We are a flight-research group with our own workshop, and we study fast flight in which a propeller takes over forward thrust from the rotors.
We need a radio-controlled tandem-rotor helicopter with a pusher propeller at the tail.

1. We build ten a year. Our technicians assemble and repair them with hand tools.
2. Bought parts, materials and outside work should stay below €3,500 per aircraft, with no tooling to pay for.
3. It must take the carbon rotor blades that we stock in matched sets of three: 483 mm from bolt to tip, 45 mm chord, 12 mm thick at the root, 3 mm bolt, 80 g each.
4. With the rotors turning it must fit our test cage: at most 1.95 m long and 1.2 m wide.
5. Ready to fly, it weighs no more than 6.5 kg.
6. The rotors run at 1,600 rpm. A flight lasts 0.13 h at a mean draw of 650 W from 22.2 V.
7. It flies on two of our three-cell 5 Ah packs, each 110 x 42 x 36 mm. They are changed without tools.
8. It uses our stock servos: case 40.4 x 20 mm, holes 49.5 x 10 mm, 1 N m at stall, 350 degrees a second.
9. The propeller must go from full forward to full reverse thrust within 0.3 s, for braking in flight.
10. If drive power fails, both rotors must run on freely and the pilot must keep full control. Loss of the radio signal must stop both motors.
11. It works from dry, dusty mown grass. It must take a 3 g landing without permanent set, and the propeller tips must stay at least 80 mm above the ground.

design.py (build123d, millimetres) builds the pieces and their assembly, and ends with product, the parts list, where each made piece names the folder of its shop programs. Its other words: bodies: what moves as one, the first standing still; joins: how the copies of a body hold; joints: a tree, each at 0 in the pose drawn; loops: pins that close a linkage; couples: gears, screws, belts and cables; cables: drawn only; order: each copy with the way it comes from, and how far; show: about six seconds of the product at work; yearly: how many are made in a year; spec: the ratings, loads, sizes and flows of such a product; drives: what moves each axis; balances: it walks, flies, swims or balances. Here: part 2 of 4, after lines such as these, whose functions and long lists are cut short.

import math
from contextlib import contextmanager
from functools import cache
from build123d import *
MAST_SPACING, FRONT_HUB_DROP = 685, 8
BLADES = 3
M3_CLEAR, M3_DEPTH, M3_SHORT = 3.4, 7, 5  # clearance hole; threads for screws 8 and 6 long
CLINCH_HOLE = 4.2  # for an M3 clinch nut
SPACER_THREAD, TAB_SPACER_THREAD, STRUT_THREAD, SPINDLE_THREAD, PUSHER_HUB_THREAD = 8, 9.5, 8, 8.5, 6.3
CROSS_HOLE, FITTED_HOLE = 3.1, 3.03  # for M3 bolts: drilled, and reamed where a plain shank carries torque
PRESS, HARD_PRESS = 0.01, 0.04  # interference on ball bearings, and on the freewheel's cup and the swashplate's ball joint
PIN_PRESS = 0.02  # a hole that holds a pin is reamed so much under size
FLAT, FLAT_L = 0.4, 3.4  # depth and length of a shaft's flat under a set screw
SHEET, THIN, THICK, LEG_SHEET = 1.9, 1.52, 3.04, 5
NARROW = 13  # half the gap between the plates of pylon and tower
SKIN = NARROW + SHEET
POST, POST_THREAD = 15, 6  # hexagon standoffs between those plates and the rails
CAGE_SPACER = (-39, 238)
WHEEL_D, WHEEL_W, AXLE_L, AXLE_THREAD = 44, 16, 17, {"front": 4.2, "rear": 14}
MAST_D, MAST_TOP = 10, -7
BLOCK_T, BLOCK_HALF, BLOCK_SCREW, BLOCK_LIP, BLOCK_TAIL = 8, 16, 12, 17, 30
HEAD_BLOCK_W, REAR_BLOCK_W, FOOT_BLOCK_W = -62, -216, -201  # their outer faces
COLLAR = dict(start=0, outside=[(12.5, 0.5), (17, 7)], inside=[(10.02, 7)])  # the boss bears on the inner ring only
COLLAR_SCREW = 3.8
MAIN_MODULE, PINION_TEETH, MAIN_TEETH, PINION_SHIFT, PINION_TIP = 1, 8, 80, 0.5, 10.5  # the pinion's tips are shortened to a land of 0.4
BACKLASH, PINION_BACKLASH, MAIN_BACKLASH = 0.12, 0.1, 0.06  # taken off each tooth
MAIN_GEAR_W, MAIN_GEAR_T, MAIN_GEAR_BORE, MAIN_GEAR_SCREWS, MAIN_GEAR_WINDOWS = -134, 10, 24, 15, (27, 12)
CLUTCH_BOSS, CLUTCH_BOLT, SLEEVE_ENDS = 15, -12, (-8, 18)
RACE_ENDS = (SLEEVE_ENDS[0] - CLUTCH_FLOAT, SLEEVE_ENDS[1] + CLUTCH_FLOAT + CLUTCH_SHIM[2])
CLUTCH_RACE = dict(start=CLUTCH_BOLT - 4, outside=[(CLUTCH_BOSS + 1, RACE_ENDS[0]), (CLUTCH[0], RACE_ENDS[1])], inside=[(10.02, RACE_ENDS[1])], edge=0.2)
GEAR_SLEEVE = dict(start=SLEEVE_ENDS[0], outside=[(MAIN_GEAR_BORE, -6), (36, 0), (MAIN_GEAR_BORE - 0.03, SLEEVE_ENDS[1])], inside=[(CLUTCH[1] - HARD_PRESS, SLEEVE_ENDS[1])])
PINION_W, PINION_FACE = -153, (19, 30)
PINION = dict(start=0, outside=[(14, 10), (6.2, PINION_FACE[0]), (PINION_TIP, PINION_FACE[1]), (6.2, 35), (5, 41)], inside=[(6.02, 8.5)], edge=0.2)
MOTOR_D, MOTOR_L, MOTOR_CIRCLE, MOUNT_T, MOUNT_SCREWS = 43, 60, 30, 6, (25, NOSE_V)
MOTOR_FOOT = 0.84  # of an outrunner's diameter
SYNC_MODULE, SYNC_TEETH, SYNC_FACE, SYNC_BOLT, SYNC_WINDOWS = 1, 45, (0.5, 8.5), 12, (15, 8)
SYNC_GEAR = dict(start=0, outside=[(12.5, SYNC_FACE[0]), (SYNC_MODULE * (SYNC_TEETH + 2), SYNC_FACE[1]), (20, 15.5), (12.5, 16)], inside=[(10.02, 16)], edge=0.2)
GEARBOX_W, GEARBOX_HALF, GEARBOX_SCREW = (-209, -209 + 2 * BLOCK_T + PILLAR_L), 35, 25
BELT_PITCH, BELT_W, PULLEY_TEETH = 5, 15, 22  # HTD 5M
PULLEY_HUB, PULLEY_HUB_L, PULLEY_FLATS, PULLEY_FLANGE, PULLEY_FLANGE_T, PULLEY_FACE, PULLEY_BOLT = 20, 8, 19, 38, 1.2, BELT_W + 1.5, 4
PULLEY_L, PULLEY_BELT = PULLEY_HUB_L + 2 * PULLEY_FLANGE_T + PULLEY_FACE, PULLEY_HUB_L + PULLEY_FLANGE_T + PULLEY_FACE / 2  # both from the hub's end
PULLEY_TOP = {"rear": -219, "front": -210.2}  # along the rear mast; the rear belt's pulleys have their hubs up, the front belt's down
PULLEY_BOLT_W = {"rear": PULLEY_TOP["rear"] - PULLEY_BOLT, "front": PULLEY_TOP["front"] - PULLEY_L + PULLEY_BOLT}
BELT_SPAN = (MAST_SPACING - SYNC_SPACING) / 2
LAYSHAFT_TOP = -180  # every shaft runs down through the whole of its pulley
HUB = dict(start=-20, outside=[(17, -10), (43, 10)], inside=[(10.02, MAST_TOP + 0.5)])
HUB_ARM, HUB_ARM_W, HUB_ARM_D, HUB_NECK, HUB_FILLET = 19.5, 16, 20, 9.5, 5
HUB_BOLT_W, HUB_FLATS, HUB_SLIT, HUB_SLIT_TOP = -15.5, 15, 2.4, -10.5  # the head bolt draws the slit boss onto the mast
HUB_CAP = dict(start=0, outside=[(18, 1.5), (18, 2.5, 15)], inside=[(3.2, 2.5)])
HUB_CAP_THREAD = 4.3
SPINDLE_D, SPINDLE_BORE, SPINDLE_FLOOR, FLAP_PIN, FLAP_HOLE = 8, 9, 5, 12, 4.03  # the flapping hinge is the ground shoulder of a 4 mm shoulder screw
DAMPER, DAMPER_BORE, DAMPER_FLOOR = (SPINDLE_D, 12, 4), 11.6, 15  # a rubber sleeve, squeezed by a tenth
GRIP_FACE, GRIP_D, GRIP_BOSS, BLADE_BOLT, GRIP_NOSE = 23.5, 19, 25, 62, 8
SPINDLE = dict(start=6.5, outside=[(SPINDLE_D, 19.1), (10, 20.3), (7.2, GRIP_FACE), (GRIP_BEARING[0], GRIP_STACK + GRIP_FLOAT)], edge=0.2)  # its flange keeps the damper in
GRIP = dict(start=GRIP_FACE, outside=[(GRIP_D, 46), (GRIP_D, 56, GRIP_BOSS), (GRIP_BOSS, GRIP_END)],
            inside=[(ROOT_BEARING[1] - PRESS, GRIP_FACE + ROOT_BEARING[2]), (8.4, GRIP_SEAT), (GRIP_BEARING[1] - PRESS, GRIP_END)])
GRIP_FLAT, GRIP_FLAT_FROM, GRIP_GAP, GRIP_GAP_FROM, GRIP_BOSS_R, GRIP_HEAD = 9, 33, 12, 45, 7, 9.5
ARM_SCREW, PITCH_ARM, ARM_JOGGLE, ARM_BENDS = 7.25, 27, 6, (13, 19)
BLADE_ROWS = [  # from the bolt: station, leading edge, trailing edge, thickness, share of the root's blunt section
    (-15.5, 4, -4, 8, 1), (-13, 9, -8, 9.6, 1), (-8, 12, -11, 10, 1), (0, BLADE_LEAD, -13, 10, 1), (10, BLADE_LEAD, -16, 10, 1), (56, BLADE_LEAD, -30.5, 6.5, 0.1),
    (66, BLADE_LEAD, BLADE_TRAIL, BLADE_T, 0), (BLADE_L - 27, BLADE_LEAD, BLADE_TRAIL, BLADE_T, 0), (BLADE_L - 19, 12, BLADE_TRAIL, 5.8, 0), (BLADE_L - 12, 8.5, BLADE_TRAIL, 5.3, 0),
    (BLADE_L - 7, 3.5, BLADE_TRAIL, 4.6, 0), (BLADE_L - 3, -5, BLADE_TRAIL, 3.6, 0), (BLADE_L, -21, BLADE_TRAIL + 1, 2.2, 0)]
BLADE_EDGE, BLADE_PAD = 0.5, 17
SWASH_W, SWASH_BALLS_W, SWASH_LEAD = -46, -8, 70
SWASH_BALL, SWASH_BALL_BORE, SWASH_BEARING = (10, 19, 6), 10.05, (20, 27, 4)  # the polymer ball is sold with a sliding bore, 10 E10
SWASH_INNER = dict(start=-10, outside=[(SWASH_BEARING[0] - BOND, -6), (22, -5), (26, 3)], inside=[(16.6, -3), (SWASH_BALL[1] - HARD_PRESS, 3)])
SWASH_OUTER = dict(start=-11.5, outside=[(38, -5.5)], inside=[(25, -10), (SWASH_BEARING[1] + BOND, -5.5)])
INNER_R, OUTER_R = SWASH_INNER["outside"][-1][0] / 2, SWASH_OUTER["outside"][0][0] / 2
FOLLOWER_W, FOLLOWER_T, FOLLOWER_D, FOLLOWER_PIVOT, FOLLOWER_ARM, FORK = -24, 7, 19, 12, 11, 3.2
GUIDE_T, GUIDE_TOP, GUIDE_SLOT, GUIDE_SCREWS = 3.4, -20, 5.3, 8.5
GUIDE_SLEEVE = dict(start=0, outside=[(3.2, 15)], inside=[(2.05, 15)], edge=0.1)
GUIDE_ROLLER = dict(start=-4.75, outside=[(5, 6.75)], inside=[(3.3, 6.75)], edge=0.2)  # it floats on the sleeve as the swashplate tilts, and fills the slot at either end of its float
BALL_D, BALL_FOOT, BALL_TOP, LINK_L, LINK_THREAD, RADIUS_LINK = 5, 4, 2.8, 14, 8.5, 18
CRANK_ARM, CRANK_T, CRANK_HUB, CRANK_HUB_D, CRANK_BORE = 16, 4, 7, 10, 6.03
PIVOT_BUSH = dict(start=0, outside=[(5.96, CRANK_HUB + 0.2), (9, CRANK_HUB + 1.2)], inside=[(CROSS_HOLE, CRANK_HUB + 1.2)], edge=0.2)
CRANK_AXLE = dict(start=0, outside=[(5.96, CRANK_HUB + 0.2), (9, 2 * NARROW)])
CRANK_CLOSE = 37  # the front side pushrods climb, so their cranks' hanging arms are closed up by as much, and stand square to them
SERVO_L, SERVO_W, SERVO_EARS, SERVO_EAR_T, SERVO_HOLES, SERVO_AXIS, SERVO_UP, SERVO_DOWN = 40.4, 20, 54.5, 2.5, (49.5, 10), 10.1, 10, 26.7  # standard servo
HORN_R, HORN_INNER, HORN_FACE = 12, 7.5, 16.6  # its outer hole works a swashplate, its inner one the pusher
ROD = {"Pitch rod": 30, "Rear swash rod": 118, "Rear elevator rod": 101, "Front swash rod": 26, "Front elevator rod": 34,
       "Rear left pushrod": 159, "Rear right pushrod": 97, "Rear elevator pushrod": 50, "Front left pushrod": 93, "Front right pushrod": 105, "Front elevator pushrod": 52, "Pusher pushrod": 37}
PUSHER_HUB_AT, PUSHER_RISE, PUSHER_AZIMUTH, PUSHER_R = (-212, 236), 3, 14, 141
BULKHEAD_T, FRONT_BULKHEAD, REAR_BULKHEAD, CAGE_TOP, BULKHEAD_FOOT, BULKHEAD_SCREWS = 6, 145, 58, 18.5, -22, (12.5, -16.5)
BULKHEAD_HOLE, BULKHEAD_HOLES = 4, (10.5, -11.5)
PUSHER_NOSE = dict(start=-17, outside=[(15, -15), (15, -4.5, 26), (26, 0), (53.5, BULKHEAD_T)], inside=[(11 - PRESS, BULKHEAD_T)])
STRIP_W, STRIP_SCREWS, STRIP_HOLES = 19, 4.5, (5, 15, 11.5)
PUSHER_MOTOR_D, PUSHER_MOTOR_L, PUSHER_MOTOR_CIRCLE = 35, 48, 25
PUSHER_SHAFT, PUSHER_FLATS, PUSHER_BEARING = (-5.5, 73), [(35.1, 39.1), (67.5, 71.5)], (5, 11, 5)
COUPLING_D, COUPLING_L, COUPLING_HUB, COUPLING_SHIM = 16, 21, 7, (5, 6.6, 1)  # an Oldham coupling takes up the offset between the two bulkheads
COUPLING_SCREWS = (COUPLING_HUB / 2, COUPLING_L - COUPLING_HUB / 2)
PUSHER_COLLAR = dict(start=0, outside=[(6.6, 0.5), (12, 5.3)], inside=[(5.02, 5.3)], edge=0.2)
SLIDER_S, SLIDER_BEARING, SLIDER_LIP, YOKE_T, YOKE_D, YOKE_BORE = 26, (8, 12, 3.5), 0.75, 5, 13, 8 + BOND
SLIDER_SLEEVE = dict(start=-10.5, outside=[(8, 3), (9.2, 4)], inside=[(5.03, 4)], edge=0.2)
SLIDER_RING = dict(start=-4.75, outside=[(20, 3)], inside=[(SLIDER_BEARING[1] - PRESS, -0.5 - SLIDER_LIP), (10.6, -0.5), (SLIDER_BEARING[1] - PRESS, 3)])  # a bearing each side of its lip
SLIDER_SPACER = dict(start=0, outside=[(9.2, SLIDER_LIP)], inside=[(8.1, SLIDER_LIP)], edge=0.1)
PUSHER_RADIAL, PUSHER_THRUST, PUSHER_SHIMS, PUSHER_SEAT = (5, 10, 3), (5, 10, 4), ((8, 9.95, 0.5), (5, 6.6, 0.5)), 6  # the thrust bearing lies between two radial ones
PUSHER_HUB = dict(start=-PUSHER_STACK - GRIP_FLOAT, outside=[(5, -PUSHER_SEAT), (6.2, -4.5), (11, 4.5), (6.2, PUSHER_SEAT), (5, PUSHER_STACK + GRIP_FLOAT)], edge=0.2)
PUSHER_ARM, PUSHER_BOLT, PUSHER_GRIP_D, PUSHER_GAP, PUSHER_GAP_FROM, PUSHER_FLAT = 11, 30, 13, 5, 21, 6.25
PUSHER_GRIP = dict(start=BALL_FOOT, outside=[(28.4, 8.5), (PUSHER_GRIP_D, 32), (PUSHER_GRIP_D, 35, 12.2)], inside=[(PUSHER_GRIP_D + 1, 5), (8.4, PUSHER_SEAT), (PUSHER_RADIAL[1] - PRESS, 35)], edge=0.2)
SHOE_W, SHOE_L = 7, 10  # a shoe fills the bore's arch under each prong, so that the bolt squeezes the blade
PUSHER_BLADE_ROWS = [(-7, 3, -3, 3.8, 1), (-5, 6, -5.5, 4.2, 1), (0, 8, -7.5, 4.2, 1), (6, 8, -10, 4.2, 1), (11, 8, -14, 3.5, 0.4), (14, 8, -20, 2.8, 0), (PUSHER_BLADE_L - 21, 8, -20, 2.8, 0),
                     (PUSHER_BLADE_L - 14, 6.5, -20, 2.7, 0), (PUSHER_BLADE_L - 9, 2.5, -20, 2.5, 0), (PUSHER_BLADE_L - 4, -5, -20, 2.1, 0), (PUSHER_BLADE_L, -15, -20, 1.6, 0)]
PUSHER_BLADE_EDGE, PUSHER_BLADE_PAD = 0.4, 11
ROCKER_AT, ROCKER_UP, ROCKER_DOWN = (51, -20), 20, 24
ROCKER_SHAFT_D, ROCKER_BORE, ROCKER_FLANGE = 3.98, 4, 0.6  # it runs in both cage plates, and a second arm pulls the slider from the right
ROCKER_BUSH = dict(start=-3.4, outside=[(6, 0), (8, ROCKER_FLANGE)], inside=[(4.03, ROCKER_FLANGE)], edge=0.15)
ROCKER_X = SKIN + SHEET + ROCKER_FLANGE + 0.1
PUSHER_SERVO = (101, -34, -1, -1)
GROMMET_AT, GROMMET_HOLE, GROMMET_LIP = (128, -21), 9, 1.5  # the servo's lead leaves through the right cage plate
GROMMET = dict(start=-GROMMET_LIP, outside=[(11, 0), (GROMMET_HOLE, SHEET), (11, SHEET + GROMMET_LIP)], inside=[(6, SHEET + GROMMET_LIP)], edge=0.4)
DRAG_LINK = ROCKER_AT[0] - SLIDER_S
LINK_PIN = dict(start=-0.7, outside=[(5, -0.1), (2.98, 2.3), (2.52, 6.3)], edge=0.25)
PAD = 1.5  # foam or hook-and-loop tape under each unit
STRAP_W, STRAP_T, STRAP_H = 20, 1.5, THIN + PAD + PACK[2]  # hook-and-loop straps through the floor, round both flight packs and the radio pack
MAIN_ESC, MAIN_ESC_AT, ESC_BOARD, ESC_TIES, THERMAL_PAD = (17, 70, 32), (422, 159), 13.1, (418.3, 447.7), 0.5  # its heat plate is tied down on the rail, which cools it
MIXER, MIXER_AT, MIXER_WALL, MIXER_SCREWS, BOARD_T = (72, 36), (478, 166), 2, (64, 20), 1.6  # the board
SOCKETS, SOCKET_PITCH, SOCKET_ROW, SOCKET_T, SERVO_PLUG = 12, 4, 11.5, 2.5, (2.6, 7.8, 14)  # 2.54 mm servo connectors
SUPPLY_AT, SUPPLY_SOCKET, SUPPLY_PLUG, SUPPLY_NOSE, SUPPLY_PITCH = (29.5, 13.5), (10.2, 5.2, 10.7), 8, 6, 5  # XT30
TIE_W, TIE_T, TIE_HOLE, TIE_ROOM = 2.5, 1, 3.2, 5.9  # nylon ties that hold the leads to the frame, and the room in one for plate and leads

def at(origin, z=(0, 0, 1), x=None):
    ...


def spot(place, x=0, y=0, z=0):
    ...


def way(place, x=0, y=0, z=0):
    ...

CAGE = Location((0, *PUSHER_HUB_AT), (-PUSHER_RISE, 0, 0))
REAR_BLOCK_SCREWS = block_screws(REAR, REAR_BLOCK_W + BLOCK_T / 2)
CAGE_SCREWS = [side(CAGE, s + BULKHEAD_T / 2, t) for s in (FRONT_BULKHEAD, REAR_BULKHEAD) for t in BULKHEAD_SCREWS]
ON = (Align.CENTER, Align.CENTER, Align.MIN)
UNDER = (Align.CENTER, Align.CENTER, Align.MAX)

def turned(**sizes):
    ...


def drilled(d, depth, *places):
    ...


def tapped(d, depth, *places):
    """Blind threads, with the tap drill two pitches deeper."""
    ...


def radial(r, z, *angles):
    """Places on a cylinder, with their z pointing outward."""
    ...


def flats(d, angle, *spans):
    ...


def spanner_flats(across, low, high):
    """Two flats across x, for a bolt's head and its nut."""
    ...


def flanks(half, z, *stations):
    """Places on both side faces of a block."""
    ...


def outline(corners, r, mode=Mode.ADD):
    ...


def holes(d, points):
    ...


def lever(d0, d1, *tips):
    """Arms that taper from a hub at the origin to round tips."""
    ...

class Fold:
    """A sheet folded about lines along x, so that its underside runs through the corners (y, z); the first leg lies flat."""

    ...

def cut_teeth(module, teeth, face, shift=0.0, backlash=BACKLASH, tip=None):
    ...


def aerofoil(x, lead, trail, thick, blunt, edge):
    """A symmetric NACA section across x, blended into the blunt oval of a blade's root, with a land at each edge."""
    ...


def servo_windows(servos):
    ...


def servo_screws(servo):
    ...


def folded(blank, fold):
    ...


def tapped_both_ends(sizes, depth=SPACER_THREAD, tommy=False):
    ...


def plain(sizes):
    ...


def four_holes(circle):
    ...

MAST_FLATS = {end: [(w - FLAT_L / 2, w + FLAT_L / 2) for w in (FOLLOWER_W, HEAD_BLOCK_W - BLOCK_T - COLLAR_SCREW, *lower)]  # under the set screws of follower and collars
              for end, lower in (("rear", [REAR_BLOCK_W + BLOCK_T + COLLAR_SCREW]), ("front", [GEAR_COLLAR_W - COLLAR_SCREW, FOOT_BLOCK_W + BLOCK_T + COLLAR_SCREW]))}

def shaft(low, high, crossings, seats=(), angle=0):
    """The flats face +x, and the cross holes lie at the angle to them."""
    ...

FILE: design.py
@cache
def make_front_mast():
    crossings = HUB_BOLT_W, MAIN_GEAR_W + CLUTCH_BOLT, PULLEY_BOLT_W["front"] + FRONT_HUB_DROP
    return shaft(PULLEY_TOP["front"] - PULLEY_L + FRONT_HUB_DROP, MAST_TOP, crossings, MAST_FLATS["front"], SWASH_LEAD)


def layshaft(end):
    return shaft(PULLEY_TOP[end] - PULLEY_L, LAYSHAFT_TOP, (GEARBOX_W[0] + BLOCK_T + SYNC_BOLT, PULLEY_BOLT_W[end]))


@cache
def make_front_layshaft():
    return layshaft("front")


@cache
def make_rear_layshaft():
    return layshaft("rear")


def with_set_screws(sizes, *heights):
    r = max(step[0] for step in sizes["outside"]) / 2
    with BuildPart() as piece:
        turned(**sizes)
        drilled(3, r, *[p for z in heights for p in radial(r, z, 0)])
    return piece.part


@cache
def make_collar():
    return with_set_screws(COLLAR, COLLAR_SCREW)


def cross_bolt_hole(d, z):
    drilled(FITTED_HOLE, d, *radial(d / 2, z, 0))


@cache
def make_sync_gear():
    with BuildPart() as gear:
        turned(**SYNC_GEAR)
        cut_teeth(SYNC_MODULE, SYNC_TEETH, SYNC_FACE)
        drilled(SYNC_WINDOWS[1], SYNC_FACE[1], *[Pos(0, 0, SYNC_FACE[1]) * p for p in PolarLocations(SYNC_WINDOWS[0], 6, 30)])
        spanner_flats(PULLEY_FLATS, SYNC_FACE[1], SYNC_GEAR["outside"][2][1])
        cross_bolt_hole(PULLEY_FLATS, SYNC_BOLT)
    return gear.part


MAIN_GEAR = dict(start=0, outside=[(MAIN_MODULE * (MAIN_TEETH + 2 - 2 * PINION_SHIFT), MAIN_GEAR_T)], inside=[(MAIN_GEAR_BORE, MAIN_GEAR_T)], edge=0.2)


@cache
def make_main_gear():
    with BuildPart() as gear:
        turned(**MAIN_GEAR)
        cut_teeth(MAIN_MODULE, MAIN_TEETH, (0, MAIN_GEAR_T), -PINION_SHIFT, MAIN_BACKLASH)
        drilled(MAIN_GEAR_WINDOWS[1], MAIN_GEAR_T, *[Pos(0, 0, MAIN_GEAR_T) * p for p in PolarLocations(MAIN_GEAR_WINDOWS[0], 6)])
        drilled(M3_CLEAR, MAIN_GEAR_T, *[Pos(0, 0, MAIN_GEAR_T) * Pos(p) for p in four_holes(2 * MAIN_GEAR_SCREWS)])
    return gear.part


@cache
def make_gear_sleeve():
    with BuildPart() as sleeve:
        turned(**GEAR_SLEEVE)
        drilled(3, 6, *[Pos(p) for p in four_holes(2 * MAIN_GEAR_SCREWS)])
    return sleeve.part


@cache
def make_pinion():
    with BuildPart() as pinion:
        turned(**PINION)
        cut_teeth(MAIN_MODULE, PINION_TEETH, PINION_FACE, PINION_SHIFT, PINION_BACKLASH, PINION_TIP)
        drilled(3, 7, *radial(7, 4.5, 0))
    return pinion.part


# ==== Rotor head
ARMS = [360 * k / BLADES for k in range(BLADES)]


def hub_plan():
    with BuildSketch() as plan:
        with PolarLocations(HUB_ARM / 2, BLADES):
            Rectangle(HUB_ARM, HUB_ARM_W)
        fillet([v for v in plan.vertices() if math.hypot(v.X, v.Y) < HUB_ARM_W], HUB_FILLET)
    return plan.sketch


@cache
def make_hub():
    with BuildPart() as hub:
        turned(**HUB)
        with BuildSketch(Plane.XY.offset(-HUB_ARM_D / 2)):
            Circle(2 * HUB_ARM)
            add(hub_plan(), mode=Mode.SUBTRACT)
        extrude(amount=HUB_ARM_D, mode=Mode.SUBTRACT)
        ends = radial(HUB_ARM, 0, *ARMS)
        with BuildSketch(*[Plane(p) for p in ends]):  # the arms are round above and below
            Rectangle(HUB_ARM_D + 1, HUB_ARM_W + 1)
            Circle(HUB_ARM_D / 2 - 0.1, mode=Mode.SUBTRACT)
        extrude(amount=HUB_NECK - HUB_ARM, mode=Mode.SUBTRACT)
        drilled(SPINDLE_BORE, HUB_ARM - SPINDLE_FLOOR, *ends)
        drilled(DAMPER_BORE, HUB_ARM - DAMPER_FLOOR, *ends)
        drilled(FLAP_HOLE, HUB_ARM_W, *[Rot(0, 0, a) * at((FLAP_PIN, HUB_ARM_W / 2, 0), (0, 1, 0)) for a in ARMS])
        tapped(3, HUB_CAP_THREAD, Pos(0, 0, HUB_ARM_D / 2))
        spanner_flats(HUB_FLATS, HUB["start"], HUB_SLIT_TOP)
        with Locations((0, 0, HUB_SLIT_TOP)):
            Box(HUB_SLIT, HUB_ARM_D, HUB_ARM_D, align=UNDER, mode=Mode.SUBTRACT)
        cross_bolt_hole(HUB_FLATS, HUB_BOLT_W)
    return hub.part


@cache
def make_hub_cap():
    return plain(HUB_CAP)


@cache
def make_spindle():
    with BuildPart() as spindle:
        turned(**SPINDLE)
        tapped(4, SPINDLE_THREAD, Pos(0, 0, SPINDLE["outside"][-1][1]))
        drilled(FLAP_HOLE, SPINDLE_D, *radial(SPINDLE_D / 2, FLAP_PIN, 90))
    return spindle.part


def grip_plan():
    """The fork as seen along its bolt, about the bolt: y of the grip, then z."""
    with BuildSketch() as plan:
        Circle(GRIP_NOSE)
        Polygon((GRIP_NOSE, 0), (-GRIP_NOSE, 0), (-GRIP_D / 2 - 0.2, GRIP_GAP_FROM - BLADE_BOLT), (-GRIP_D / 2 - 0.2, -BLADE_BOLT), (GRIP_D / 2 + 0.2, -BLADE_BOLT), (GRIP_D / 2 + 0.2, GRIP_GAP_FROM - BLADE_BOLT), align=None)
    return plan.sketch


@cache
def make_grip():
    """x points up."""
    top = Plane((GRIP_FLAT, 0, BLADE_BOLT), x_dir=(0, 1, 0), z_dir=(1, 0, 0))
    with BuildPart() as grip:
        turned(**GRIP)
        with BuildSketch(top):
            add(grip_plan())
        extrude(amount=GRIP_BOSS, both=True, mode=Mode.INTERSECT)
        with BuildSketch(top):
            with Locations((0, GRIP_FLAT_FROM - BLADE_BOLT)):
                Rectangle(GRIP_BOSS, BLADE_BOLT, align=(Align.CENTER, Align.MIN))
            Circle(GRIP_BOSS_R, mode=Mode.SUBTRACT)
        extrude(amount=GRIP_BOSS, mode=Mode.SUBTRACT)
        with Locations((-GRIP_FLAT, 0, GRIP_FLAT_FROM)):
            Box(GRIP_BOSS, GRIP_BOSS, BLADE_BOLT, align=(Align.MAX, Align.CENTER, Align.MIN), mode=Mode.SUBTRACT)
        with Locations((0, 0, GRIP_GAP_FROM)):
            Box(GRIP_GAP, GRIP_BOSS, BLADE_BOLT, align=ON, mode=Mode.SUBTRACT)
        drilled(CROSS_HOLE, GRIP_BOSS, *radial(GRIP_BOSS / 2, BLADE_BOLT, 0))
        drilled(6, GRIP_BOSS / 2 - GRIP_HEAD, *radial(GRIP_BOSS / 2, BLADE_BOLT, 0))
        tapped(2, 5.2, *[at((0, s * ARM_SCREW, GRIP_FACE), (0, 0, -1)) for s in (-1, 1)])
    return grip.part


def pitch_arm_blank():
    """It lies on the grip's inner face, and steps toward the hub."""
    fold = Fold(THIN, [(0, 0), (ARM_BENDS[0], 0), (ARM_BENDS[1], ARM_JOGGLE), (PITCH_ARM, ARM_JOGGLE)])
    with BuildSketch() as blank:
        lever(GRIP_D, 8.2, (0, ARM_BENDS[0] - 5))
        SlotCenterPoint((0, fold.end / 2), (0, fold.end), 8)
        holes(8.4, [(0, 0)])
        holes(2.2, [(0, -ARM_SCREW), (0, ARM_SCREW), (0, fold.end)])
    return blank.sketch, fold


@cache
def make_pitch_arm():
    return folded(*pitch_arm_blank())


# ==== Swashplate and controls
OUTER_BALLS = [0, 90, 180, 270]


@cache
def make_swash_inner_ring():
    with BuildPart() as ring:
        turned(**SWASH_INNER)
        drilled(2, 5, *radial(INNER_R, 0, *ARMS, 180))
    return ring.part


@cache
def make_swash_outer_ring():
    with BuildPart() as ring:
        turned(**SWASH_OUTER)
        drilled(2, 7, *radial(OUTER_R, SWASH_BALLS_W, *OUTER_BALLS))
    return ring.part


@cache
def make_follower_clamp():
    reach = FOLLOWER_PIVOT + 3
    with BuildPart() as clamp:
        with BuildSketch() as plan:
            Circle(FOLLOWER_D / 2)
            Rectangle(reach, 8, align=(Align.MIN, Align.CENTER))
            fillet([v for v in plan.vertices() if 0 < v.X < reach - 1], 1.6)
            with Locations((reach, 0)):
                SlotOverall(2 * (reach - 8), FORK, mode=Mode.SUBTRACT)
            holes(10.02, [(0, 0)])
        extrude(amount=FOLLOWER_T / 2, both=True)
        drilled(3, FOLLOWER_D / 2, *radial(FOLLOWER_D / 2, 0, 180))
        drilled(2 - PIN_PRESS, 8, at((FOLLOWER_PIVOT, 4, 0), (0, 1, 0)))
    return clamp.part


def bar(length, width, t, d, far=None):
    """A flat link with an eye at each end."""
    with BuildPart() as link:
        with BuildSketch():
            SlotCenterPoint((length / 2, 0), (length, 0), width)
            holes(d, [(0, 0)])
            holes(far or d, [(length, 0)])
        extrude(amount=t)
    return link.part


@cache
def make_servo_nut_plate():
    return bar(SERVO_HOLES[1], 6, THICK, 2.5)


@cache
def make_follower_arm():
    return bar(FOLLOWER_ARM, 6, THICK, 2.03, 2 - PIN_PRESS)


@cache
def make_swash_guide():
    """Drawn across the helicopter and up the mast."""
    foot = HEAD_BLOCK_W - BLOCK_T
    with BuildPart() as guide:
        with BuildSketch():
            outline([(-NARROW, foot), (NARROW, foot), (NARROW, HEAD_BLOCK_W), (6.5, HEAD_BLOCK_W + 8), (5.5, GUIDE_TOP), (-5.5, GUIDE_TOP), (-6.5, HEAD_BLOCK_W + 8), (-NARROW, HEAD_BLOCK_W)], 3)
            with Locations((0, (HEAD_BLOCK_W + GUIDE_TOP) / 2 - 2)):
                SlotOverall(GUIDE_TOP - HEAD_BLOCK_W - 2, GUIDE_SLOT, rotation=90, mode=Mode.SUBTRACT)
            holes(M3_CLEAR, [(s * GUIDE_SCREWS, foot + BLOCK_T / 2) for s in (-1, 1)])
        extrude(amount=GUIDE_T)
    return guide.part


@cache
def make_guide_sleeve():
    return plain(GUIDE_SLEEVE)


@cache
def make_guide_roller():
    return plain(GUIDE_ROLLER)


def crank(tips, eyes, bore=CRANK_BORE, web=False, screw=None):
    """The hub stands on z = 0, and the arms are flush with its far end. web: the two arms are one plate. screw: the angle of a set screw."""
    with BuildPart() as piece:
        with BuildSketch(Plane.XY.offset(CRANK_HUB)) as plan:
            lever(CRANK_HUB_D, 7, *tips)
            if web:
                with Locations(tips[0]):
                    lever(7, 7, tuple(b - a for a, b in zip(*tips)))
                Polygon((0, 0), *tips, align=None)
            elif crotch := [v for v in plan.vertices() if CRANK_HUB_D / 2 + 0.5 < math.hypot(v.X, v.Y) < CRANK_HUB_D]:
                fillet(crotch, 3.5)
            for tip, d in zip(tips, eyes):
                holes(d, [tip])
        extrude(amount=-CRANK_T)
        Cylinder(CRANK_HUB_D / 2, CRANK_HUB, align=ON)
        drilled(bore, CRANK_HUB, Pos(0, 0, CRANK_HUB))
        if screw is not None:
            drilled(3, CRANK_HUB_D / 2, *radial(CRANK_HUB_D / 2, CRANK_HUB / 2, screw))
    return piece.part


@cache
def make_bellcrank():
    return crank([(CRANK_ARM, 0), (0, CRANK_ARM)], (2, 2))


@cache
def make_front_bellcrank():
    closed = math.radians(CRANK_CLOSE)
    return crank([(CRANK_ARM, 0), (CRANK_ARM * math.sin(closed), CRANK_ARM * math.cos(closed))], (2, 2), web=True)


@cache
def make_grommet():
    return plain(GROMMET)


@cache
def make_pivot_bush():
    return plain(PIVOT_BUSH)


@cache
def make_crank_axle():
    return tapped_both_ends(CRANK_AXLE)


@cache
def make_rod(name):
    """Stainless wire with M2 at both ends."""
    with BuildPart() as rod:
        Cylinder(1, ROD[name], align=ON)
    return rod.part


# ==== Pusher
@cache
def make_cage_plate():
    """Drawn about the pusher's hub."""
    def in_cage(y, z):
        return tuple((CAGE.inverse() * Pos(0, y, z)).position)[1:]
    with BuildPart() as plate:
        with BuildSketch():
            outline([(REAR_BULKHEAD - 1, CAGE_TOP - 1), (200, CAGE_TOP - 1), (202, -12), (210, -20), (210, -32), (130, -34), (122, -49), (REAR_BULKHEAD - 1, -49), (REAR_BULKHEAD - 1, -32),
                     (ROCKER_AT[0] - 7, -26), (ROCKER_AT[0] - 7, -14), (REAR_BULKHEAD - 1, -8)], 2.5)
            outline([(FRONT_BULKHEAD - PUSHER_MOTOR_L - 1.5, -10.5), (FRONT_BULKHEAD - 3.5, -10.5), (FRONT_BULKHEAD - 3.5, 10.5), (FRONT_BULKHEAD - PUSHER_MOTOR_L - 1.5, 10.5)], 1, Mode.SUBTRACT)
            holes(11, [(REAR_BULKHEAD + 27, 0), (REAR_BULKHEAD + 13, 0)])
            holes(GROMMET_HOLE, [GROMMET_AT])
            holes(15, [(190, -9)])
            servo_windows([PUSHER_SERVO])
            holes(2.9, servo_screws(PUSHER_SERVO))
            holes(ROCKER_BUSH["outside"][0][0] - PIN_PRESS, [ROCKER_AT])
            holes(M3_CLEAR, [in_cage(*p) for p in (*CAGE_SCREWS, *REAR_BLOCK_SCREWS, CAGE_SPACER)])
        extrude(amount=SHEET)
    return plate.part


STRIP_STATIONS = [(x, s + BULKHEAD_T / 2) for s in (REAR_BULKHEAD, FRONT_BULKHEAD) for x in (-STRIP_SCREWS, STRIP_SCREWS)]


@cache
def make_cage_strip():
    count, step, d = STRIP_HOLES
    with BuildPart() as strip:
        with BuildSketch():
            outline([(-STRIP_W / 2, REAR_BULKHEAD - 1), (STRIP_W / 2, REAR_BULKHEAD - 1), (STRIP_W / 2, FRONT_BULKHEAD + 9), (0, FRONT_BULKHEAD + 14), (-STRIP_W / 2, FRONT_BULKHEAD + 9)], 1.5)
            with Locations((0, (REAR_BULKHEAD + FRONT_BULKHEAD + BULKHEAD_T) / 2)), GridLocations(0, step, 1, count):
                Circle(d / 2, mode=Mode.SUBTRACT)
            holes(M3_CLEAR, STRIP_STATIONS)
        extrude(amount=SHEET)
    return strip.part


def bulkhead_plan():
    """z points forward and y down."""
    with BuildSketch() as plan:
        outline([(-SKIN, -CAGE_TOP), (SKIN, -CAGE_TOP), (SKIN, -BULKHEAD_FOOT), (-SKIN, -BULKHEAD_FOOT)], 0.8)
    return plan.sketch


def bulkhead_threads():
    tapped(3, M3_SHORT, *flanks(SKIN, BULKHEAD_T / 2, *[-t for t in BULKHEAD_SCREWS]), *[at((s * STRIP_SCREWS, -CAGE_TOP, BULKHEAD_T / 2), (0, -1, 0)) for s in (-1, 1)])


@cache
def make_front_bulkhead():
    with BuildPart() as bulkhead:
        with BuildSketch():
            add(bulkhead_plan())
            holes(10, [(0, 0)])
            holes(3.2, four_holes(PUSHER_MOTOR_CIRCLE))
        extrude(amount=BULKHEAD_T)
        bulkhead_threads()
    return bulkhead.part


@cache
def make_rear_bulkhead():
    with BuildPart() as bulkhead:
        turned(**PUSHER_NOSE)
        extrude(bulkhead_plan(), amount=REAR_BULKHEAD, both=True, mode=Mode.INTERSECT)
        drilled(BULKHEAD_HOLE, BULKHEAD_T, *[Pos(s * BULKHEAD_HOLES[0], -BULKHEAD_HOLES[1], BULKHEAD_T) for s in (-1, 1)])
        bulkhead_threads()
    return bulkhead.part


@cache
def make_pusher_shaft():
    with BuildPart() as piece:
        turned(start=PUSHER_SHAFT[0], outside=[(5, PUSHER_SHAFT[1])], edge=0.2)
        drilled(2 - PIN_PRESS, 5, *radial(2.5, 0, 90))
        flats(5, -90, *PUSHER_FLATS)
    return piece.part


@cache
def make_pusher_collar():
    return with_set_screws(PUSHER_COLLAR, 2.9)


@cache
def make_slider_sleeve():
    return plain(SLIDER_SLEEVE)


@cache
def make_slider_spacer():
    return plain(SLIDER_SPACER)


@cache
def make_slider_ring():
    with BuildPart() as ring:
        turned(**SLIDER_RING)
        drilled(3 - PIN_PRESS, 6, *radial(10, 0, 0, 180))
    return ring.part


@cache
def make_yoke():
    with BuildPart() as yoke:
        with BuildSketch() as plan:
            Circle(YOKE_D / 2)
            Rectangle(3, 2 * PUSHER_ARM + YOKE_T)
            fillet([v for v in plan.vertices() if 1 < abs(v.Y) < YOKE_D / 2], 1.6)
            holes(YOKE_BORE, [(0, 0)])
        extrude(amount=YOKE_T / 2, both=True)
        drilled(2 - PIN_PRESS, 3, *[at((1.5, s * PUSHER_ARM, 0), (1, 0, 0)) for s in (-1, 1)])
    return yoke.part


@cache
def make_rocker():
    return crank([(0, ROCKER_UP), (0, -ROCKER_DOWN)], (2.5, 2), ROCKER_BORE, screw=0)


@cache
def make_rocker_arm():
    return crank([(0, ROCKER_UP)], (2.5,), ROCKER_BORE, screw=180)


ROCKER_HALF = ROCKER_X + CRANK_HUB
ROCKER_FLATS = [(z - FLAT_L / 2, z + FLAT_L / 2) for s in (-1, 1) for z in [s * (ROCKER_X + CRANK_HUB / 2)]]


@cache
def make_rocker_shaft():
    with BuildPart() as piece:
        turned(start=-ROCKER_HALF, outside=[(ROCKER_SHAFT_D, ROCKER_HALF)], edge=0.2)
        flats(ROCKER_SHAFT_D, 0, *ROCKER_FLATS)
    return piece.part


@cache
def make_rocker_bush():
    return plain(ROCKER_BUSH)


@cache
def make_drag_link():
    return bar(DRAG_LINK, 8, SHEET, 3.03)


@cache
def make_link_pin():
    return plain(LINK_PIN)


@cache
def make_pusher_hub():
    """z along the blades, x along the shaft."""
    end = -PUSHER_HUB["start"]
    with BuildPart() as hub:
        turned(**PUSHER_HUB)
        tapped(3, PUSHER_HUB_THREAD, Pos(0, 0, end), at((0, 0, -end), (0, 0, -1)))
        drilled(5.02, 11, *radial(5.5, 0, 0))
        drilled(2, 11, *radial(5.5, 0, 90))
    return hub.part


def pusher_horn_plan():
    with BuildSketch() as plan:
        lever(PUSHER_GRIP_D + 2.4, 6, (0, PUSHER_ARM))
    return plan.sketch


@cache
def make_pusher_grip():
    with BuildPart() as grip:
        turned(**PUSHER_GRIP)
        extrude(pusher_horn_plan(), amount=PUSHER_R, mode=Mode.INTERSECT)
        with Locations((0, 0, PUSHER_GAP_FROM)):
            Box(PUSHER_GAP, 2 * PUSHER_GRIP_D, PUSHER_BOLT, align=ON, mode=Mode.SUBTRACT)
        with Locations(*[(s * (PUSHER_FLAT + 1), 0, PUSHER_BOLT - 5) for s in (-1, 1)]):
            Box(2, PUSHER_GRIP_D, PUSHER_BOLT, align=ON, mode=Mode.SUBTRACT)
        drilled(CROSS_HOLE, PUSHER_GRIP_D, *radial(PUSHER_GRIP_D / 2, PUSHER_BOLT, 0))
        drilled(2, 5, at((0, PUSHER_ARM, BALL_FOOT), (0, 0, -1)))
    return grip.part


@cache
def make_blade_shoe():
    """It lies in the grip as the grip is drawn, about the bolt."""
    with BuildPart() as shoe:
        Cylinder((PUSHER_RADIAL[1] - PRESS) / 2, SHOE_L)
        with Locations((PUSHER_GAP / 2, 0, 0)):
            Box(PUSHER_GAP, SHOE_W, SHOE_L, align=(Align.MIN, Align.CENTER, Align.CENTER), mode=Mode.INTERSECT)
        drilled(3.2, PUSHER_FLAT, *radial(PUSHER_FLAT, 0, 0))
    return shoe.part


# ==== Mixer. z points away from the rail, y up.
MIXER_STANDOFF, MIXER_ROOM, MIXER_SINK = 5.5, 15.5, 3
MIXER_HOLES = [(a * MIXER_SCREWS[0] / 2, b * MIXER_SCREWS[1] / 2 - 4) for a in (-1, 1) for b in (-1, 1)]


@cache
def make_mixer_board():
    with BuildPart() as board:
        with BuildSketch():
            Rectangle(*MIXER)
            holes(2.7, MIXER_HOLES)
            with Locations(SUPPLY_AT), GridLocations(SUPPLY_PITCH, 0, 2, 1):
                Circle(0.9, mode=Mode.SUBTRACT)
        extrude(amount=BOARD_T)
    return board.part


@cache
def make_mixer_base():
    with BuildPart() as base:
        with BuildSketch():
            RectangleRounded(MIXER[0] + 2 * MIXER_WALL + 1, MIXER[1] + 2 * MIXER_WALL + 1, 3)
        extrude(amount=MIXER_STANDOFF + BOARD_T)
        with Locations((0, 0, MIXER_WALL)):
            Box(MIXER[0] + 1, MIXER[1] + 1, MIXER_ROOM, align=ON, mode=Mode.SUBTRACT)
        with Locations(*MIXER_HOLES):
            Cylinder(3, MIXER_STANDOFF, align=ON)
        drilled(2.1, MIXER_STANDOFF, *[Pos(x, y, MIXER_STANDOFF) for x, y in MIXER_HOLES])
    return base.part


@cache
def make_mixer_lid():
    """It stands on the board's upper face; the plugs go in through its slot."""
    height = MIXER_ROOM - MIXER_STANDOFF - BOARD_T
    with BuildPart() as lid:
        with BuildSketch():
            RectangleRounded(MIXER[0] + 2 * MIXER_WALL + 1, MIXER[1] + 2 * MIXER_WALL + 1, 3)
        extrude(amount=height)
        chamfer(lid.edges().group_by(Axis.Z)[-1], 1)
        Box(MIXER[0] + 1, MIXER[1] + 1, height - MIXER_WALL, align=ON, mode=Mode.SUBTRACT)
        with Locations(*MIXER_HOLES):
            Cylinder(3, height - 1, align=ON)
        with Locations(*[(x, y, 2.5) for x, y in MIXER_HOLES]):
            Cylinder(4, height - 3.5, align=ON)
        drilled(2.9, height, *[Pos(x, y, height) for x, y in MIXER_HOLES])
        drilled(5.2, MIXER_SINK, *[Pos(x, y, height) for x, y in MIXER_HOLES])
        with Locations((0, SOCKET_ROW, 0)):
            Box(SOCKETS * SOCKET_PITCH + 2, 10, height, align=ON, mode=Mode.SUBTRACT)
        with Locations(SUPPLY_AT):
            Box(SUPPLY_SOCKET[0] + 1, SUPPLY_SOCKET[1] + 1, height, align=ON, mode=Mode.SUBTRACT)
    return lid.part


# ==== Bought parts
def hex_socket(across, z, depth):
    with BuildSketch(Plane.XY.offset(z)) as socket:
        RegularPolygon(across / 2, 6, major_radius=False)
    extrude(socket.sketch, amount=-depth, mode=Mode.SUBTRACT)


@cache
def make_cap_screw(d, length):
    """ISO 4762."""
    head, key = {2: (3.8, 1.5), 2.5: (4.5, 2), 3: (5.5, 2.5), 4: (7, 3)}[d]
    with BuildPart() as screw:
        turned(start=-length, outside=[(d, 0), (head, d)], edge=d / 12)
        hex_socket(key, d, 0.55 * d)
    return screw.part


@cache
def make_button_screw(d, length):
    """ISO 7380."""
    head, key = {2.5: (4.7, 1.5), 3: (5.7, 2), 4: (7.6, 2.5)}[d]
    high = 0.55 * d
    with BuildPart() as screw:
        with BuildSketch(Plane.XZ):
            with BuildLine():
                Polyline((0.2 * head, high), (0, high), (0, -length), (d / 2, -length), (d / 2, 0), (head / 2, 0), (head / 2, 0.15 * high))
                RadiusArc((head / 2, 0.15 * high), (0.2 * head, high), -0.6 * head)
            make_face()
        revolve(axis=Axis.Z)
        hex_socket(key, high, 0.6 * high)
    return screw.part


@cache
def make_set_screw(length):
    """ISO 4026, M3."""
    with BuildPart() as screw:
        turned(start=-length, outside=[(3, 0)], edge=0.35)
        hex_socket(1.5, 0, 1.5)
    return screw.part


@cache
def make_lock_nut():
    """ISO 10511, M3."""
    with BuildPart() as nut:
        with BuildSketch():
            RegularPolygon(5.5 / 2, 6, major_radius=False)
        extrude(amount=2.4)
        Cylinder(2.5, 4, align=ON)
        drilled(3, 4, Pos(0, 0, 4))
    return nut.part


@cache
def make_nut_m2():
    """ISO 4032."""
    with BuildPart() as nut:
        with BuildSketch():
            RegularPolygon(2, 6, major_radius=False)
            holes(2, [(0, 0)])
        extrude(amount=1.6)
    return nut.part


@cache
def make_clinch_nut():
    """M3; its shank is pressed into the sheet under z = 0."""
    return plain(dict(start=-0.9, outside=[(CLINCH_HOLE, 0), (6.3, 1.5)], inside=[(3, 1.5)], edge=0))


@cache
def make_shoulder_screw(shoulder, threaded):
    """A ground shoulder of 4 on M3; its thread begins at z = 0."""
    with BuildPart() as screw:
        turned(start=-threaded, outside=[(3, 0), (4, shoulder), (7, shoulder + 2)], edge=0.1)
        hex_socket(2, shoulder + 2, 1.5)
    return screw.part


@cache
def make_post():
    """A hexagon standoff, M3 male and female."""
    with BuildPart() as post:
        with BuildSketch():
            RegularPolygon(5.5 / 2, 6, major_radius=False)
        extrude(amount=POST)
        Cylinder(1.5, POST_THREAD, align=UNDER)
        drilled(3, POST_THREAD, Pos(0, 0, POST))
    return post.part


def blade(rows, edge, pad, gap):
    """Moulded carbon, with a bush in its root. x along the span from the bolt, the leading edge toward +y."""
    with BuildPart() as piece:
        add(Solid.make_loft([aerofoil(*row, edge) for row in rows], ruled=True))
        Cylinder(pad / 2, gap)
        Cylinder(CROSS_HOLE / 2, gap, mode=Mode.SUBTRACT)
    return piece.part

@cache
def make_main_blade():
    """Its section is symmetric, so the front rotor takes it upside down."""
    return blade(BLADE_ROWS, BLADE_EDGE, BLADE_PAD, GRIP_GAP)  # a weight moulded into its nose brings its centre of mass onto the bolt's line


@cache
def make_pusher_blade():
    return blade(PUSHER_BLADE_ROWS, PUSHER_BLADE_EDGE, PUSHER_BLADE_PAD, PUSHER_GAP)


@cache
def make_coupling():
    """Two hubs and the sliding disc between them."""
    far = COUPLING_L - COUPLING_HUB
    return with_set_screws(dict(start=0, outside=[(COUPLING_D, COUPLING_HUB), (COUPLING_D - 1, far), (COUPLING_D, COUPLING_L)], inside=[(5.02, COUPLING_HUB), (7, far), (5.02, COUPLING_L)]), *COUPLING_SCREWS)


@cache
def make_ring(bore, d, width):
    """A washer, shim, sleeve or clutch; with no bore, a dowel pin."""
    return plain(dict(start=0, outside=[(d, width)], inside=[(bore, width)] if bore else (), edge=0 if bore else 0.2))


def raceway(bore, d, width, play=0.0):
    land = bore + 0.32 * (d - bore) + 2 * play
    return [(land, width / 3 - play), (land + 0.8, 2 * width / 3 + play), (land, width)]


@cache
def make_inner_ring(bore, d, width):
    return plain(dict(start=0, outside=raceway(bore, d, width), inside=[(bore, width)], edge=0.15))


@cache
def make_outer_ring(bore, d, width, flange=0):
    steps = [(d, width - 1), (flange, width)] if flange else [(d, width)]
    return plain(dict(start=0, outside=steps, inside=raceway(bore, d, width, 0.04), edge=0.15))


@cache
def make_clutch_race():
    with BuildPart() as race:
        turned(**CLUTCH_RACE)
        spanner_flats(CLUTCH_BOSS, CLUTCH_RACE["start"], RACE_ENDS[0])
        cross_bolt_hole(CLUTCH_BOSS, CLUTCH_BOLT)
    return race.part


@cache
def make_swash_ball():
    with BuildPart() as ball:
        Sphere(8)
        Box(20, 20, 9, mode=Mode.INTERSECT)
        Cylinder(SWASH_BALL_BORE / 2, 9, mode=Mode.SUBTRACT)
    return ball.part


@cache
def make_swash_ball_race():
    with BuildPart() as race:
        Cylinder(SWASH_BALL[1] / 2, SWASH_BALL[2])
        Sphere(8.03, mode=Mode.SUBTRACT)
    return race.part


@cache
def make_link_ball():
    """About the ball's centre; its foot points to -z."""
    with BuildPart() as ball:
        turned(start=-BALL_FOOT, outside=[(4, 0.8 - BALL_FOOT), (2.8, BALL_TOP)], edge=0)
        Sphere(BALL_D / 2)
        drilled(2.05, BALL_FOOT + BALL_TOP, Pos(0, 0, BALL_TOP))
    return ball.part


def link_eye():
    Cylinder(3.8, 2.4)
    with Locations(at((3, 0, 0), (1, 0, 0))):
        Cone(1.2, 2, 3.5, align=ON)


@cache
def make_ball_link():
    """Its shank points to +x."""
    with BuildPart() as link:
        link_eye()
        with Locations(at((LINK_L, 0, 0), (1, 0, 0))):
            Cylinder(2, LINK_L - 6.5, align=UNDER)
        drilled(2, LINK_THREAD, at((LINK_L, 0, 0), (1, 0, 0)))
        Sphere(BALL_D / 2 + 0.03, mode=Mode.SUBTRACT)
    return link.part


@cache
def make_radius_link(square):
    """A ball eye and a clevis, whose pin is square to the eye's axis or along it."""
    throat = 9 if square else 6.5
    with BuildPart() as link:
        link_eye()
        with BuildSketch(Plane.XZ if square else Plane.XY):
            SlotCenterPoint((RADIUS_LINK - (throat + 0.5) / 2, 0), (RADIUS_LINK, 0), 4.6)
            holes(2.05, [(RADIUS_LINK, 0)])
        extrude(amount=3, both=True)
        with Locations(at((6.5, 0, 0), (1, 0, 0))):
            Cylinder(2, RADIUS_LINK - 12, align=ON)
        with Locations((RADIUS_LINK - throat, 0, 0)):
            Box(throat + 3, *((FORK, 8) if square else (8, FORK)), align=(Align.MIN, Align.CENTER, Align.CENTER), mode=Mode.SUBTRACT)
        Sphere(BALL_D / 2 + 0.03, mode=Mode.SUBTRACT)
    return link.part


@cache
def make_servo():
    """The underside of the ears lies on z = 0, the output is on the z axis, and the long end points to -x."""
    middle = SERVO_AXIS - SERVO_L / 2
    with BuildPart() as case:
        with BuildSketch(Plane.XY.offset(-SERVO_DOWN)):
            with Locations((middle, 0)):
                RectangleRounded(SERVO_L, SERVO_W, 1)
        extrude(amount=SERVO_DOWN + SERVO_UP)
        chamfer(case.edges().group_by(Axis.Z)[0], 0.6)
        with BuildSketch():
            with Locations((middle, 0)):
                RectangleRounded(SERVO_EARS, SERVO_W - 1, 1.6)
                with GridLocations(*SERVO_HOLES, 2, 2):
                    Circle(1.4, mode=Mode.SUBTRACT)  # the eyelets of its grommets
        extrude(amount=SERVO_EAR_T)
        with BuildSketch(Plane.XY.offset(SERVO_UP)):
            lever(13, 9, (-9, 0))
        extrude(amount=1.6)
        drilled(6.1, 4, Pos(0, 0, SERVO_UP + 1.6))
    return case.part


@cache
def make_servo_horn():
    """The output with its horn, which points to +y."""
    with BuildPart() as horn:
        with BuildSketch(Plane.XY.offset(HORN_FACE)):
            lever(8.4, 5, (0, HORN_R))
            holes(2, [(0, HORN_INNER), (0, HORN_R)])
        extrude(amount=-3.2)
        turned(start=SERVO_UP - 2.3, outside=[(6, SERVO_UP + 1.7), (8.4, HORN_FACE), (5.4, HORN_FACE + 1.2)], edge=0)
    return horn.part


def outrunner_base(d, length, circle, thread):
    with BuildPart() as base:
        turned(start=0, outside=[(MOTOR_FOOT * d, 6), (d - 6, length - 8)], edge=0)  # foot and stator
        drilled(thread, 6, *[Pos(p) * Rot(180, 0, 0) for p in four_holes(circle)])
    return base.part


def outrunner_bell(d, length, shaft_d, stub):
    with BuildPart() as bell:
        turned(start=6.5, outside=[(d, length - 7), (d - 0.8, length - 6.5), (d, length - 4), (d, length, d - 6), (shaft_d, length + stub)], inside=[(d - 5.5, length - 7.8)], edge=0.2)
        drilled(d / 6, 7.8, *[Pos(0, 0, length) * p for p in PolarLocations(0.29 * d, 5)])
        flats(shaft_d, 0, (length + 1.5, length + stub))
    return bell.part


@cache
def make_main_motor_stator():
    return outrunner_base(MOTOR_D, MOTOR_L - 0.5, MOTOR_CIRCLE, 4)


@cache
def make_main_motor_bell():
    return outrunner_bell(MOTOR_D, MOTOR_L - 0.5, 6, 8.5)


@cache
def make_pusher_motor_stator():
    return outrunner_base(PUSHER_MOTOR_D, PUSHER_MOTOR_L, PUSHER_MOTOR_CIRCLE, 3)


@cache
def make_pusher_motor_bell():
    return outrunner_bell(PUSHER_MOTOR_D, PUSHER_MOTOR_L, 5, 18)


PULLEY_R = PULLEY_TEETH * BELT_PITCH / (2 * math.pi)
PULLEY_LAND = PULLEY_R - 0.57


@cache
def make_pulley():
    teeth = PULLEY_HUB_L + PULLEY_FLANGE_T
    with BuildPart() as pulley:
        turned(start=0, outside=[(PULLEY_HUB, PULLEY_HUB_L), (PULLEY_FLANGE, teeth), (2 * PULLEY_LAND, teeth + PULLEY_FACE), (PULLEY_FLANGE, PULLEY_L)], inside=[(MAST_D + 0.02, PULLEY_L)], edge=0)
        with BuildSketch(Plane.XY.offset(teeth)):
            with PolarLocations(PULLEY_LAND - 0.5, PULLEY_TEETH):
                Circle(1.65)
        extrude(amount=PULLEY_FACE, mode=Mode.SUBTRACT)
        spanner_flats(PULLEY_FLATS, 0, PULLEY_HUB_L)
        cross_bolt_hole(PULLEY_FLATS, PULLEY_BOLT)
    return pulley.part


@cache
def make_belt():
    with BuildPart() as belt:
        with BuildSketch():
            SlotCenterToCenter(BELT_SPAN, 2 * (PULLEY_R + 1.17), rotation=90)
            SlotCenterToCenter(BELT_SPAN, 2 * PULLEY_LAND, rotation=90, mode=Mode.SUBTRACT)
        extrude(amount=BELT_W / 2, both=True)
    return belt.part


@cache
def make_wheel():
    with BuildPart() as wheel:
        turned(start=0, outside=[(8, 1.5), (23, 2.5), (21, WHEEL_W - 2), (23, WHEEL_W - 1), (10, AXLE_L - 0.3)], inside=[(4.1, AXLE_L - 0.3)], edge=0)
    return wheel.part


@cache
def make_tyre():
    with BuildPart() as tyre:
        with BuildSketch(Plane.XZ):
            with Locations(((WHEEL_D + 14) / 4, WHEEL_W / 2 + 0.25)):
                RectangleRounded((WHEEL_D - 14) / 2, WHEEL_W, 7.2)
        revolve(axis=Axis.Z)
        rim = [(23, 2.5), (21, WHEEL_W - 2), (23, WHEEL_W + 1)]
        for (d, to), low in zip(rim, (0, 2.5, WHEEL_W - 2)):
            drilled(d, to - low, Pos(0, 0, to))
    return tyre.part


@cache
def make_box(width, length, height, r):
    """A pack or a piece of radio gear, standing on z = 0."""
    with BuildPart() as box:
        Box(width, length, height, align=ON)
        fillet(box.edges(), r)
    return box.part


@cache
def make_main_esc():
    """Its heat plate lies on z = 0; y along the helicopter."""
    depth, length, height = MAIN_ESC
    with BuildPart() as esc:
        for z, t, short in ((0, 2.5, 0), (6, 1.6, 18), (ESC_BOARD - 1.6, 1.6, 18)):  # heat plate, power board, control board
            with Locations((0, short / 2, z)):
                Box(height, length - short, t, align=ON)
        with Locations((0, 9, 0)):
            Box(height - 6, length - 24, 12, align=ON)
        with Locations(*[at((x, -length / 2, 7.4), (0, 1, 0)) for x in (-7, 7)]):
            Cylinder(5, 22, align=ON)  # capacitors
        with Locations((4, 3, 13)):
            Cylinder(5, depth - 13, align=ON)
        with Locations((-6, 8, 13), (-6, 19, 13), (6, 19, 13)):
            Box(7, 9, 2, align=ON)
    return esc.part


@cache
def make_strap(width, height, breadth, r, t=1.5):
    """Tape or foam round a width and a height, along z."""
    with BuildPart() as strap:
        with BuildSketch():
            RectangleRounded(width + 2 * t, height + 2 * t, r + t)
            RectangleRounded(width, height, r, mode=Mode.SUBTRACT)
        extrude(amount=breadth / 2, both=True)
    return strap.part


@cache
def make_pack_strap(width, r):
    """Round a pack, whose upper edges have that radius, and under the floor."""
    with BuildPart() as strap:
        with BuildSketch():
            for grow, mode in ((STRAP_T, Mode.ADD), (0, Mode.SUBTRACT)):
                with BuildSketch(mode=Mode.PRIVATE) as loop:
                    Rectangle(width + 2 * grow, STRAP_H + 2 * grow)
                    fillet(loop.vertices().group_by(Axis.Y)[-1], r + grow)
                    fillet(loop.vertices().group_by(Axis.Y)[0], 0.5 + grow)
                add(loop.sketch, mode=mode)
        extrude(amount=STRAP_W / 2, both=True)
    return strap.part


def supply_plan(inset=0.0):
    """An XT30's two cut corners key it."""
    with BuildSketch() as plan:
        Rectangle(SUPPLY_SOCKET[0] - 2 * inset, SUPPLY_SOCKET[1] - 2 * inset)
        chamfer(plan.vertices().group_by(Axis.X)[-1], 1.5 - 0.6 * inset)
    return plan.sketch


@cache
def make_supply_socket():
    with BuildPart() as socket:
        extrude(supply_plan(), amount=SUPPLY_SOCKET[2])
        extrude(Pos(0, 0, SUPPLY_SOCKET[2]) * supply_plan(0.6), amount=-SUPPLY_NOSE, mode=Mode.SUBTRACT)
    return socket.part


@cache
def make_supply_plug():
    """Its nose points to -z."""
    with BuildPart() as plug:
        extrude(supply_plan(), amount=SUPPLY_PLUG)
        extrude(supply_plan(0.6), amount=0.3 - SUPPLY_NOSE)
    return plug.part


@cache
def make_tie(width, height):
    """A nylon cable tie round a width and a height, with its head on +y."""
    with BuildPart() as tie:
        add(make_strap(width, height, TIE_W, 0.1, TIE_T))
        with Locations((width / 2 - 2, height / 2 + TIE_T / 2, 0)):
            Box(4.5, 3.5, 4.5, align=(Align.CENTER, Align.MIN, Align.CENTER))
    return tie.part


@cache
def make_pad(width, length, t=PAD):
    with BuildPart() as pad:
        Box(width, length, t, align=ON)
    return pad.part


@cache
def make_servo_socket():
    """Three pins along y, on the board's upper face."""
    with BuildPart() as socket:
        Box(2.54, 7.62, SOCKET_T, align=ON)
        with GridLocations(0, 2.54, 1, 3):
            Cylinder(0.4, SOCKET_T + 6, align=ON)
    return socket.part


@cache
def make_servo_plug():
    with BuildPart() as plug:
        with BuildSketch() as plan:
            Rectangle(*SERVO_PLUG[:2])
            chamfer(plan.vertices().group_by(Axis.X)[-1], 0.6)  # its key
        extrude(amount=SERVO_PLUG[2])
        with GridLocations(0, 2.54, 1, 3):
            Cylinder(0.4, 6.5, align=ON, mode=Mode.SUBTRACT)
    return plug.part


# ==== Assembly, in the order in which it goes together
PLACES, BODIES, JOINS, JOINTS, LOOPS, COUPLES, DRIVES, ORDER = {}, {"frame": []}, [], [], [], [], [], []
STEPS = [ORDER]
X, Y, Z = Vector(1, 0, 0), Vector(0, 1, 0), Vector(0, 0, 1)
SIDES = {-1: "left", 1: "right"}
LOCKED = ", thread lock"


def copy_of(piece, place, body="frame"):
    PLACES.setdefault(piece, []).append(place)
    name = f"{piece}-{len(PLACES[piece])}"
    BODIES.setdefault(body, []).append(name)
    return name


def step(copies, comes=None, travel=60):
    """comes: the way from which they arrive, a list of moves from their place outward, or the word for what is formed in place."""
    if isinstance(comes, str):
        how = {"in_place": comes}
    elif isinstance(comes, list):
        how = {"path": [tuple(move) for move in comes]}
    else:
        how = {} if comes is None or not STEPS[-1] else {"from": tuple(comes.normalized()), "travel": travel}
    STEPS[-1].append({"put": list(copies), **how})


def put(piece, place, comes=None, body="frame", travel=60):
    name = copy_of(piece, place, body)
    step([name], comes, travel)
    return name


@contextmanager
def group(name, comes=None, travel=80):
    STEPS.append([])
    yield
    steps = STEPS.pop()
    STEPS[-1].append({"group": name, "steps": steps})
    step(["@" + name], comes, travel)


def screw(size, place, body="frame", kind="Button"):
    return put(f"{kind} screw {size}{LOCKED}", place, way(place, z=1), body, travel=float(size.partition("x")[2]) + 3)


def bolt(size, place, grip, body="frame", kind="Button"):
    screw(size, place, body, kind)
    put("Lock nut M3", place * Pos(0, 0, -grip) * Rot(180, 0, 0), way(place, z=-1), body, travel=8)


def fitted_bolt(piece, place, grip, body):
    """A bolt with a plain shank in every shear plane, and its lock nut."""
    put(piece, place, way(place, z=1), body, travel=28)
    put("Lock nut M3", place * Pos(0, 0, -grip) * Rot(180, 0, 0), way(place, z=-1), body, travel=8)


def cross_bolt(length, place, across, body):
    """place: on the shaft, with x along the bolt."""
    fitted_bolt(f"Shanked bolt M3x{length}", place * radial(across / 2, 0, 0)[0], across, body)


def set_screw(length, place, body):
    """place: where its tip bears."""
    put(f"Set screw M3x{length}{LOCKED}", place * Pos(0, 0, length), way(place, z=1), body, travel=8)


def bearing(name, place, comes, inner, outer, seat, travel=60, join="press"):
    rings = copy_of(f"{name} inner ring", place, inner), copy_of(f"{name} outer ring", place, outer)
    step(rings, comes, travel)
    JOINS.append([rings[1], seat, join])
    return rings


def joint(name, kind, on, moves, place, sense=1, **words):
    JOINTS.append({"name": name, "type": kind, "on": on, "moves": moves, "at": tuple(place.position), "axis": tuple(way(place, z=sense)), **words})


def flank(s, x, point):
    """A place on the outside, x from the middle, with its z pointing outward."""
    return at((s * x, *point), (s, 0, 0), (0, 1, 0))


def plate(s, inner, origin=Location()):
    return origin * at((inner if s > 0 else -inner - SHEET, 0, 0), (1, 0, 0), (0, 1, 0))


def side_screws(size, x, points, sides=SIDES):
    for s in sides:
        for point in points:
            screw(size, flank(s, x, point))


def clinched(piece, place, half, points, comes, travel):
    """A channel, half wide outside, with a nut pressed into its lips at each point."""
    with group(piece.lower(), comes, travel):
        sheet = put(piece, place)
        for s in SIDES:
            for point in points:
                JOINS.append([put("Clinch nut", flank(s, half - THIN, point) * FLIP, -X * s, travel=5), sheet, "press"])


def spacers(piece, points):
    for point in points:
        put(piece, flank(1, -NARROW, point), X)


def eye(seat, toward):
    """Where a link's eye lies on the ball that stands on seat."""
    centre, axis = spot(seat, z=BALL_FOOT), way(seat, z=1)
    along = (toward - centre).normalized()
    return at(centre, axis - along * axis.dot(along), along)


def ball_screw(seat, body):
    screw("M2x10", seat * Pos(0, 0, BALL_FOOT + BALL_TOP), body, "Cap")


def link(name, rod, ends, comes, screws=(True, True)):
    """A rod with a ball link at each end; the nylon grips its threads, and turning a link sets the length. ends: (seat, body) of both balls."""
    centres = [spot(seat, z=BALL_FOOT) for seat, _ in ends]
    along = (centres[1] - centres[0]).normalized()
    with group(name, comes, 40):
        put(rod, at((centres[0] + centres[1] - along * ROD[rod]) / 2, along), body=name)
        for (seat, body), other, sense in zip(ends, centres[::-1], (-1, 1)):
            step([copy_of("Ball link", eye(seat, other), name), copy_of("Link ball", seat * Pos(0, 0, BALL_FOOT), body)], along * sense, 12)
    for (seat, body), wanted in zip(ends, screws):
        if wanted:
            ball_screw(seat, body)
    joint(name, "ball", ends[0][1], name, at(centres[0], along))
    LOOPS.append({"between": [name, ends[1][1]], "type": "ball", "at": tuple(centres[1])})


def servo(name, s, ears, setting, facing, origin=Location(), parked=0, lean=0, hole=HORN_R, **travel):
    """A servo on the outside of the plate on side s, its output facing out (1) or in (-1), its horn parked so far forward of its lean. Gives the seat of its ball."""
    y, z, long_end, horn = setting
    place = origin * at((s * (ears + SERVO_EAR_T * (facing < 0)), y, z), (s * facing, 0, 0), (0, -long_end, 0))
    arm = place * Rot(0, 0, (0 if way(place, y=1).Z * horn > 0 else 180) + (lean - parked * horn) * s * facing)
    pair = copy_of("Servo", place), copy_of("Servo horn", arm, name)
    step(pair, X * s, 40)
    from_below = [-X * s * 8, -Z * 60] if name in ("rear left servo", "rear right servo") else -X * s
    for point in servo_screws(setting)[::2]:
        put("Servo nut plate", origin * at((s * (ears - SHEET), *point), -X * s, Z), from_below, travel=5)
    for point in servo_screws(setting):
        screw("M2.5x8", origin * flank(s, ears + SERVO_EAR_T, point))
    joint(name, "hinge", "frame", name, at(spot(place, z=SERVO_UP), X * (horn if parked > 0 else -horn)), **travel)
    DRIVES.append({"joint": name, "by": list(pair), "rated": 0.33, "peak": 1, "speed": 350})
    SERVO_LEADS[name] = place
    return arm * Pos(0, hole, HORN_FACE), name
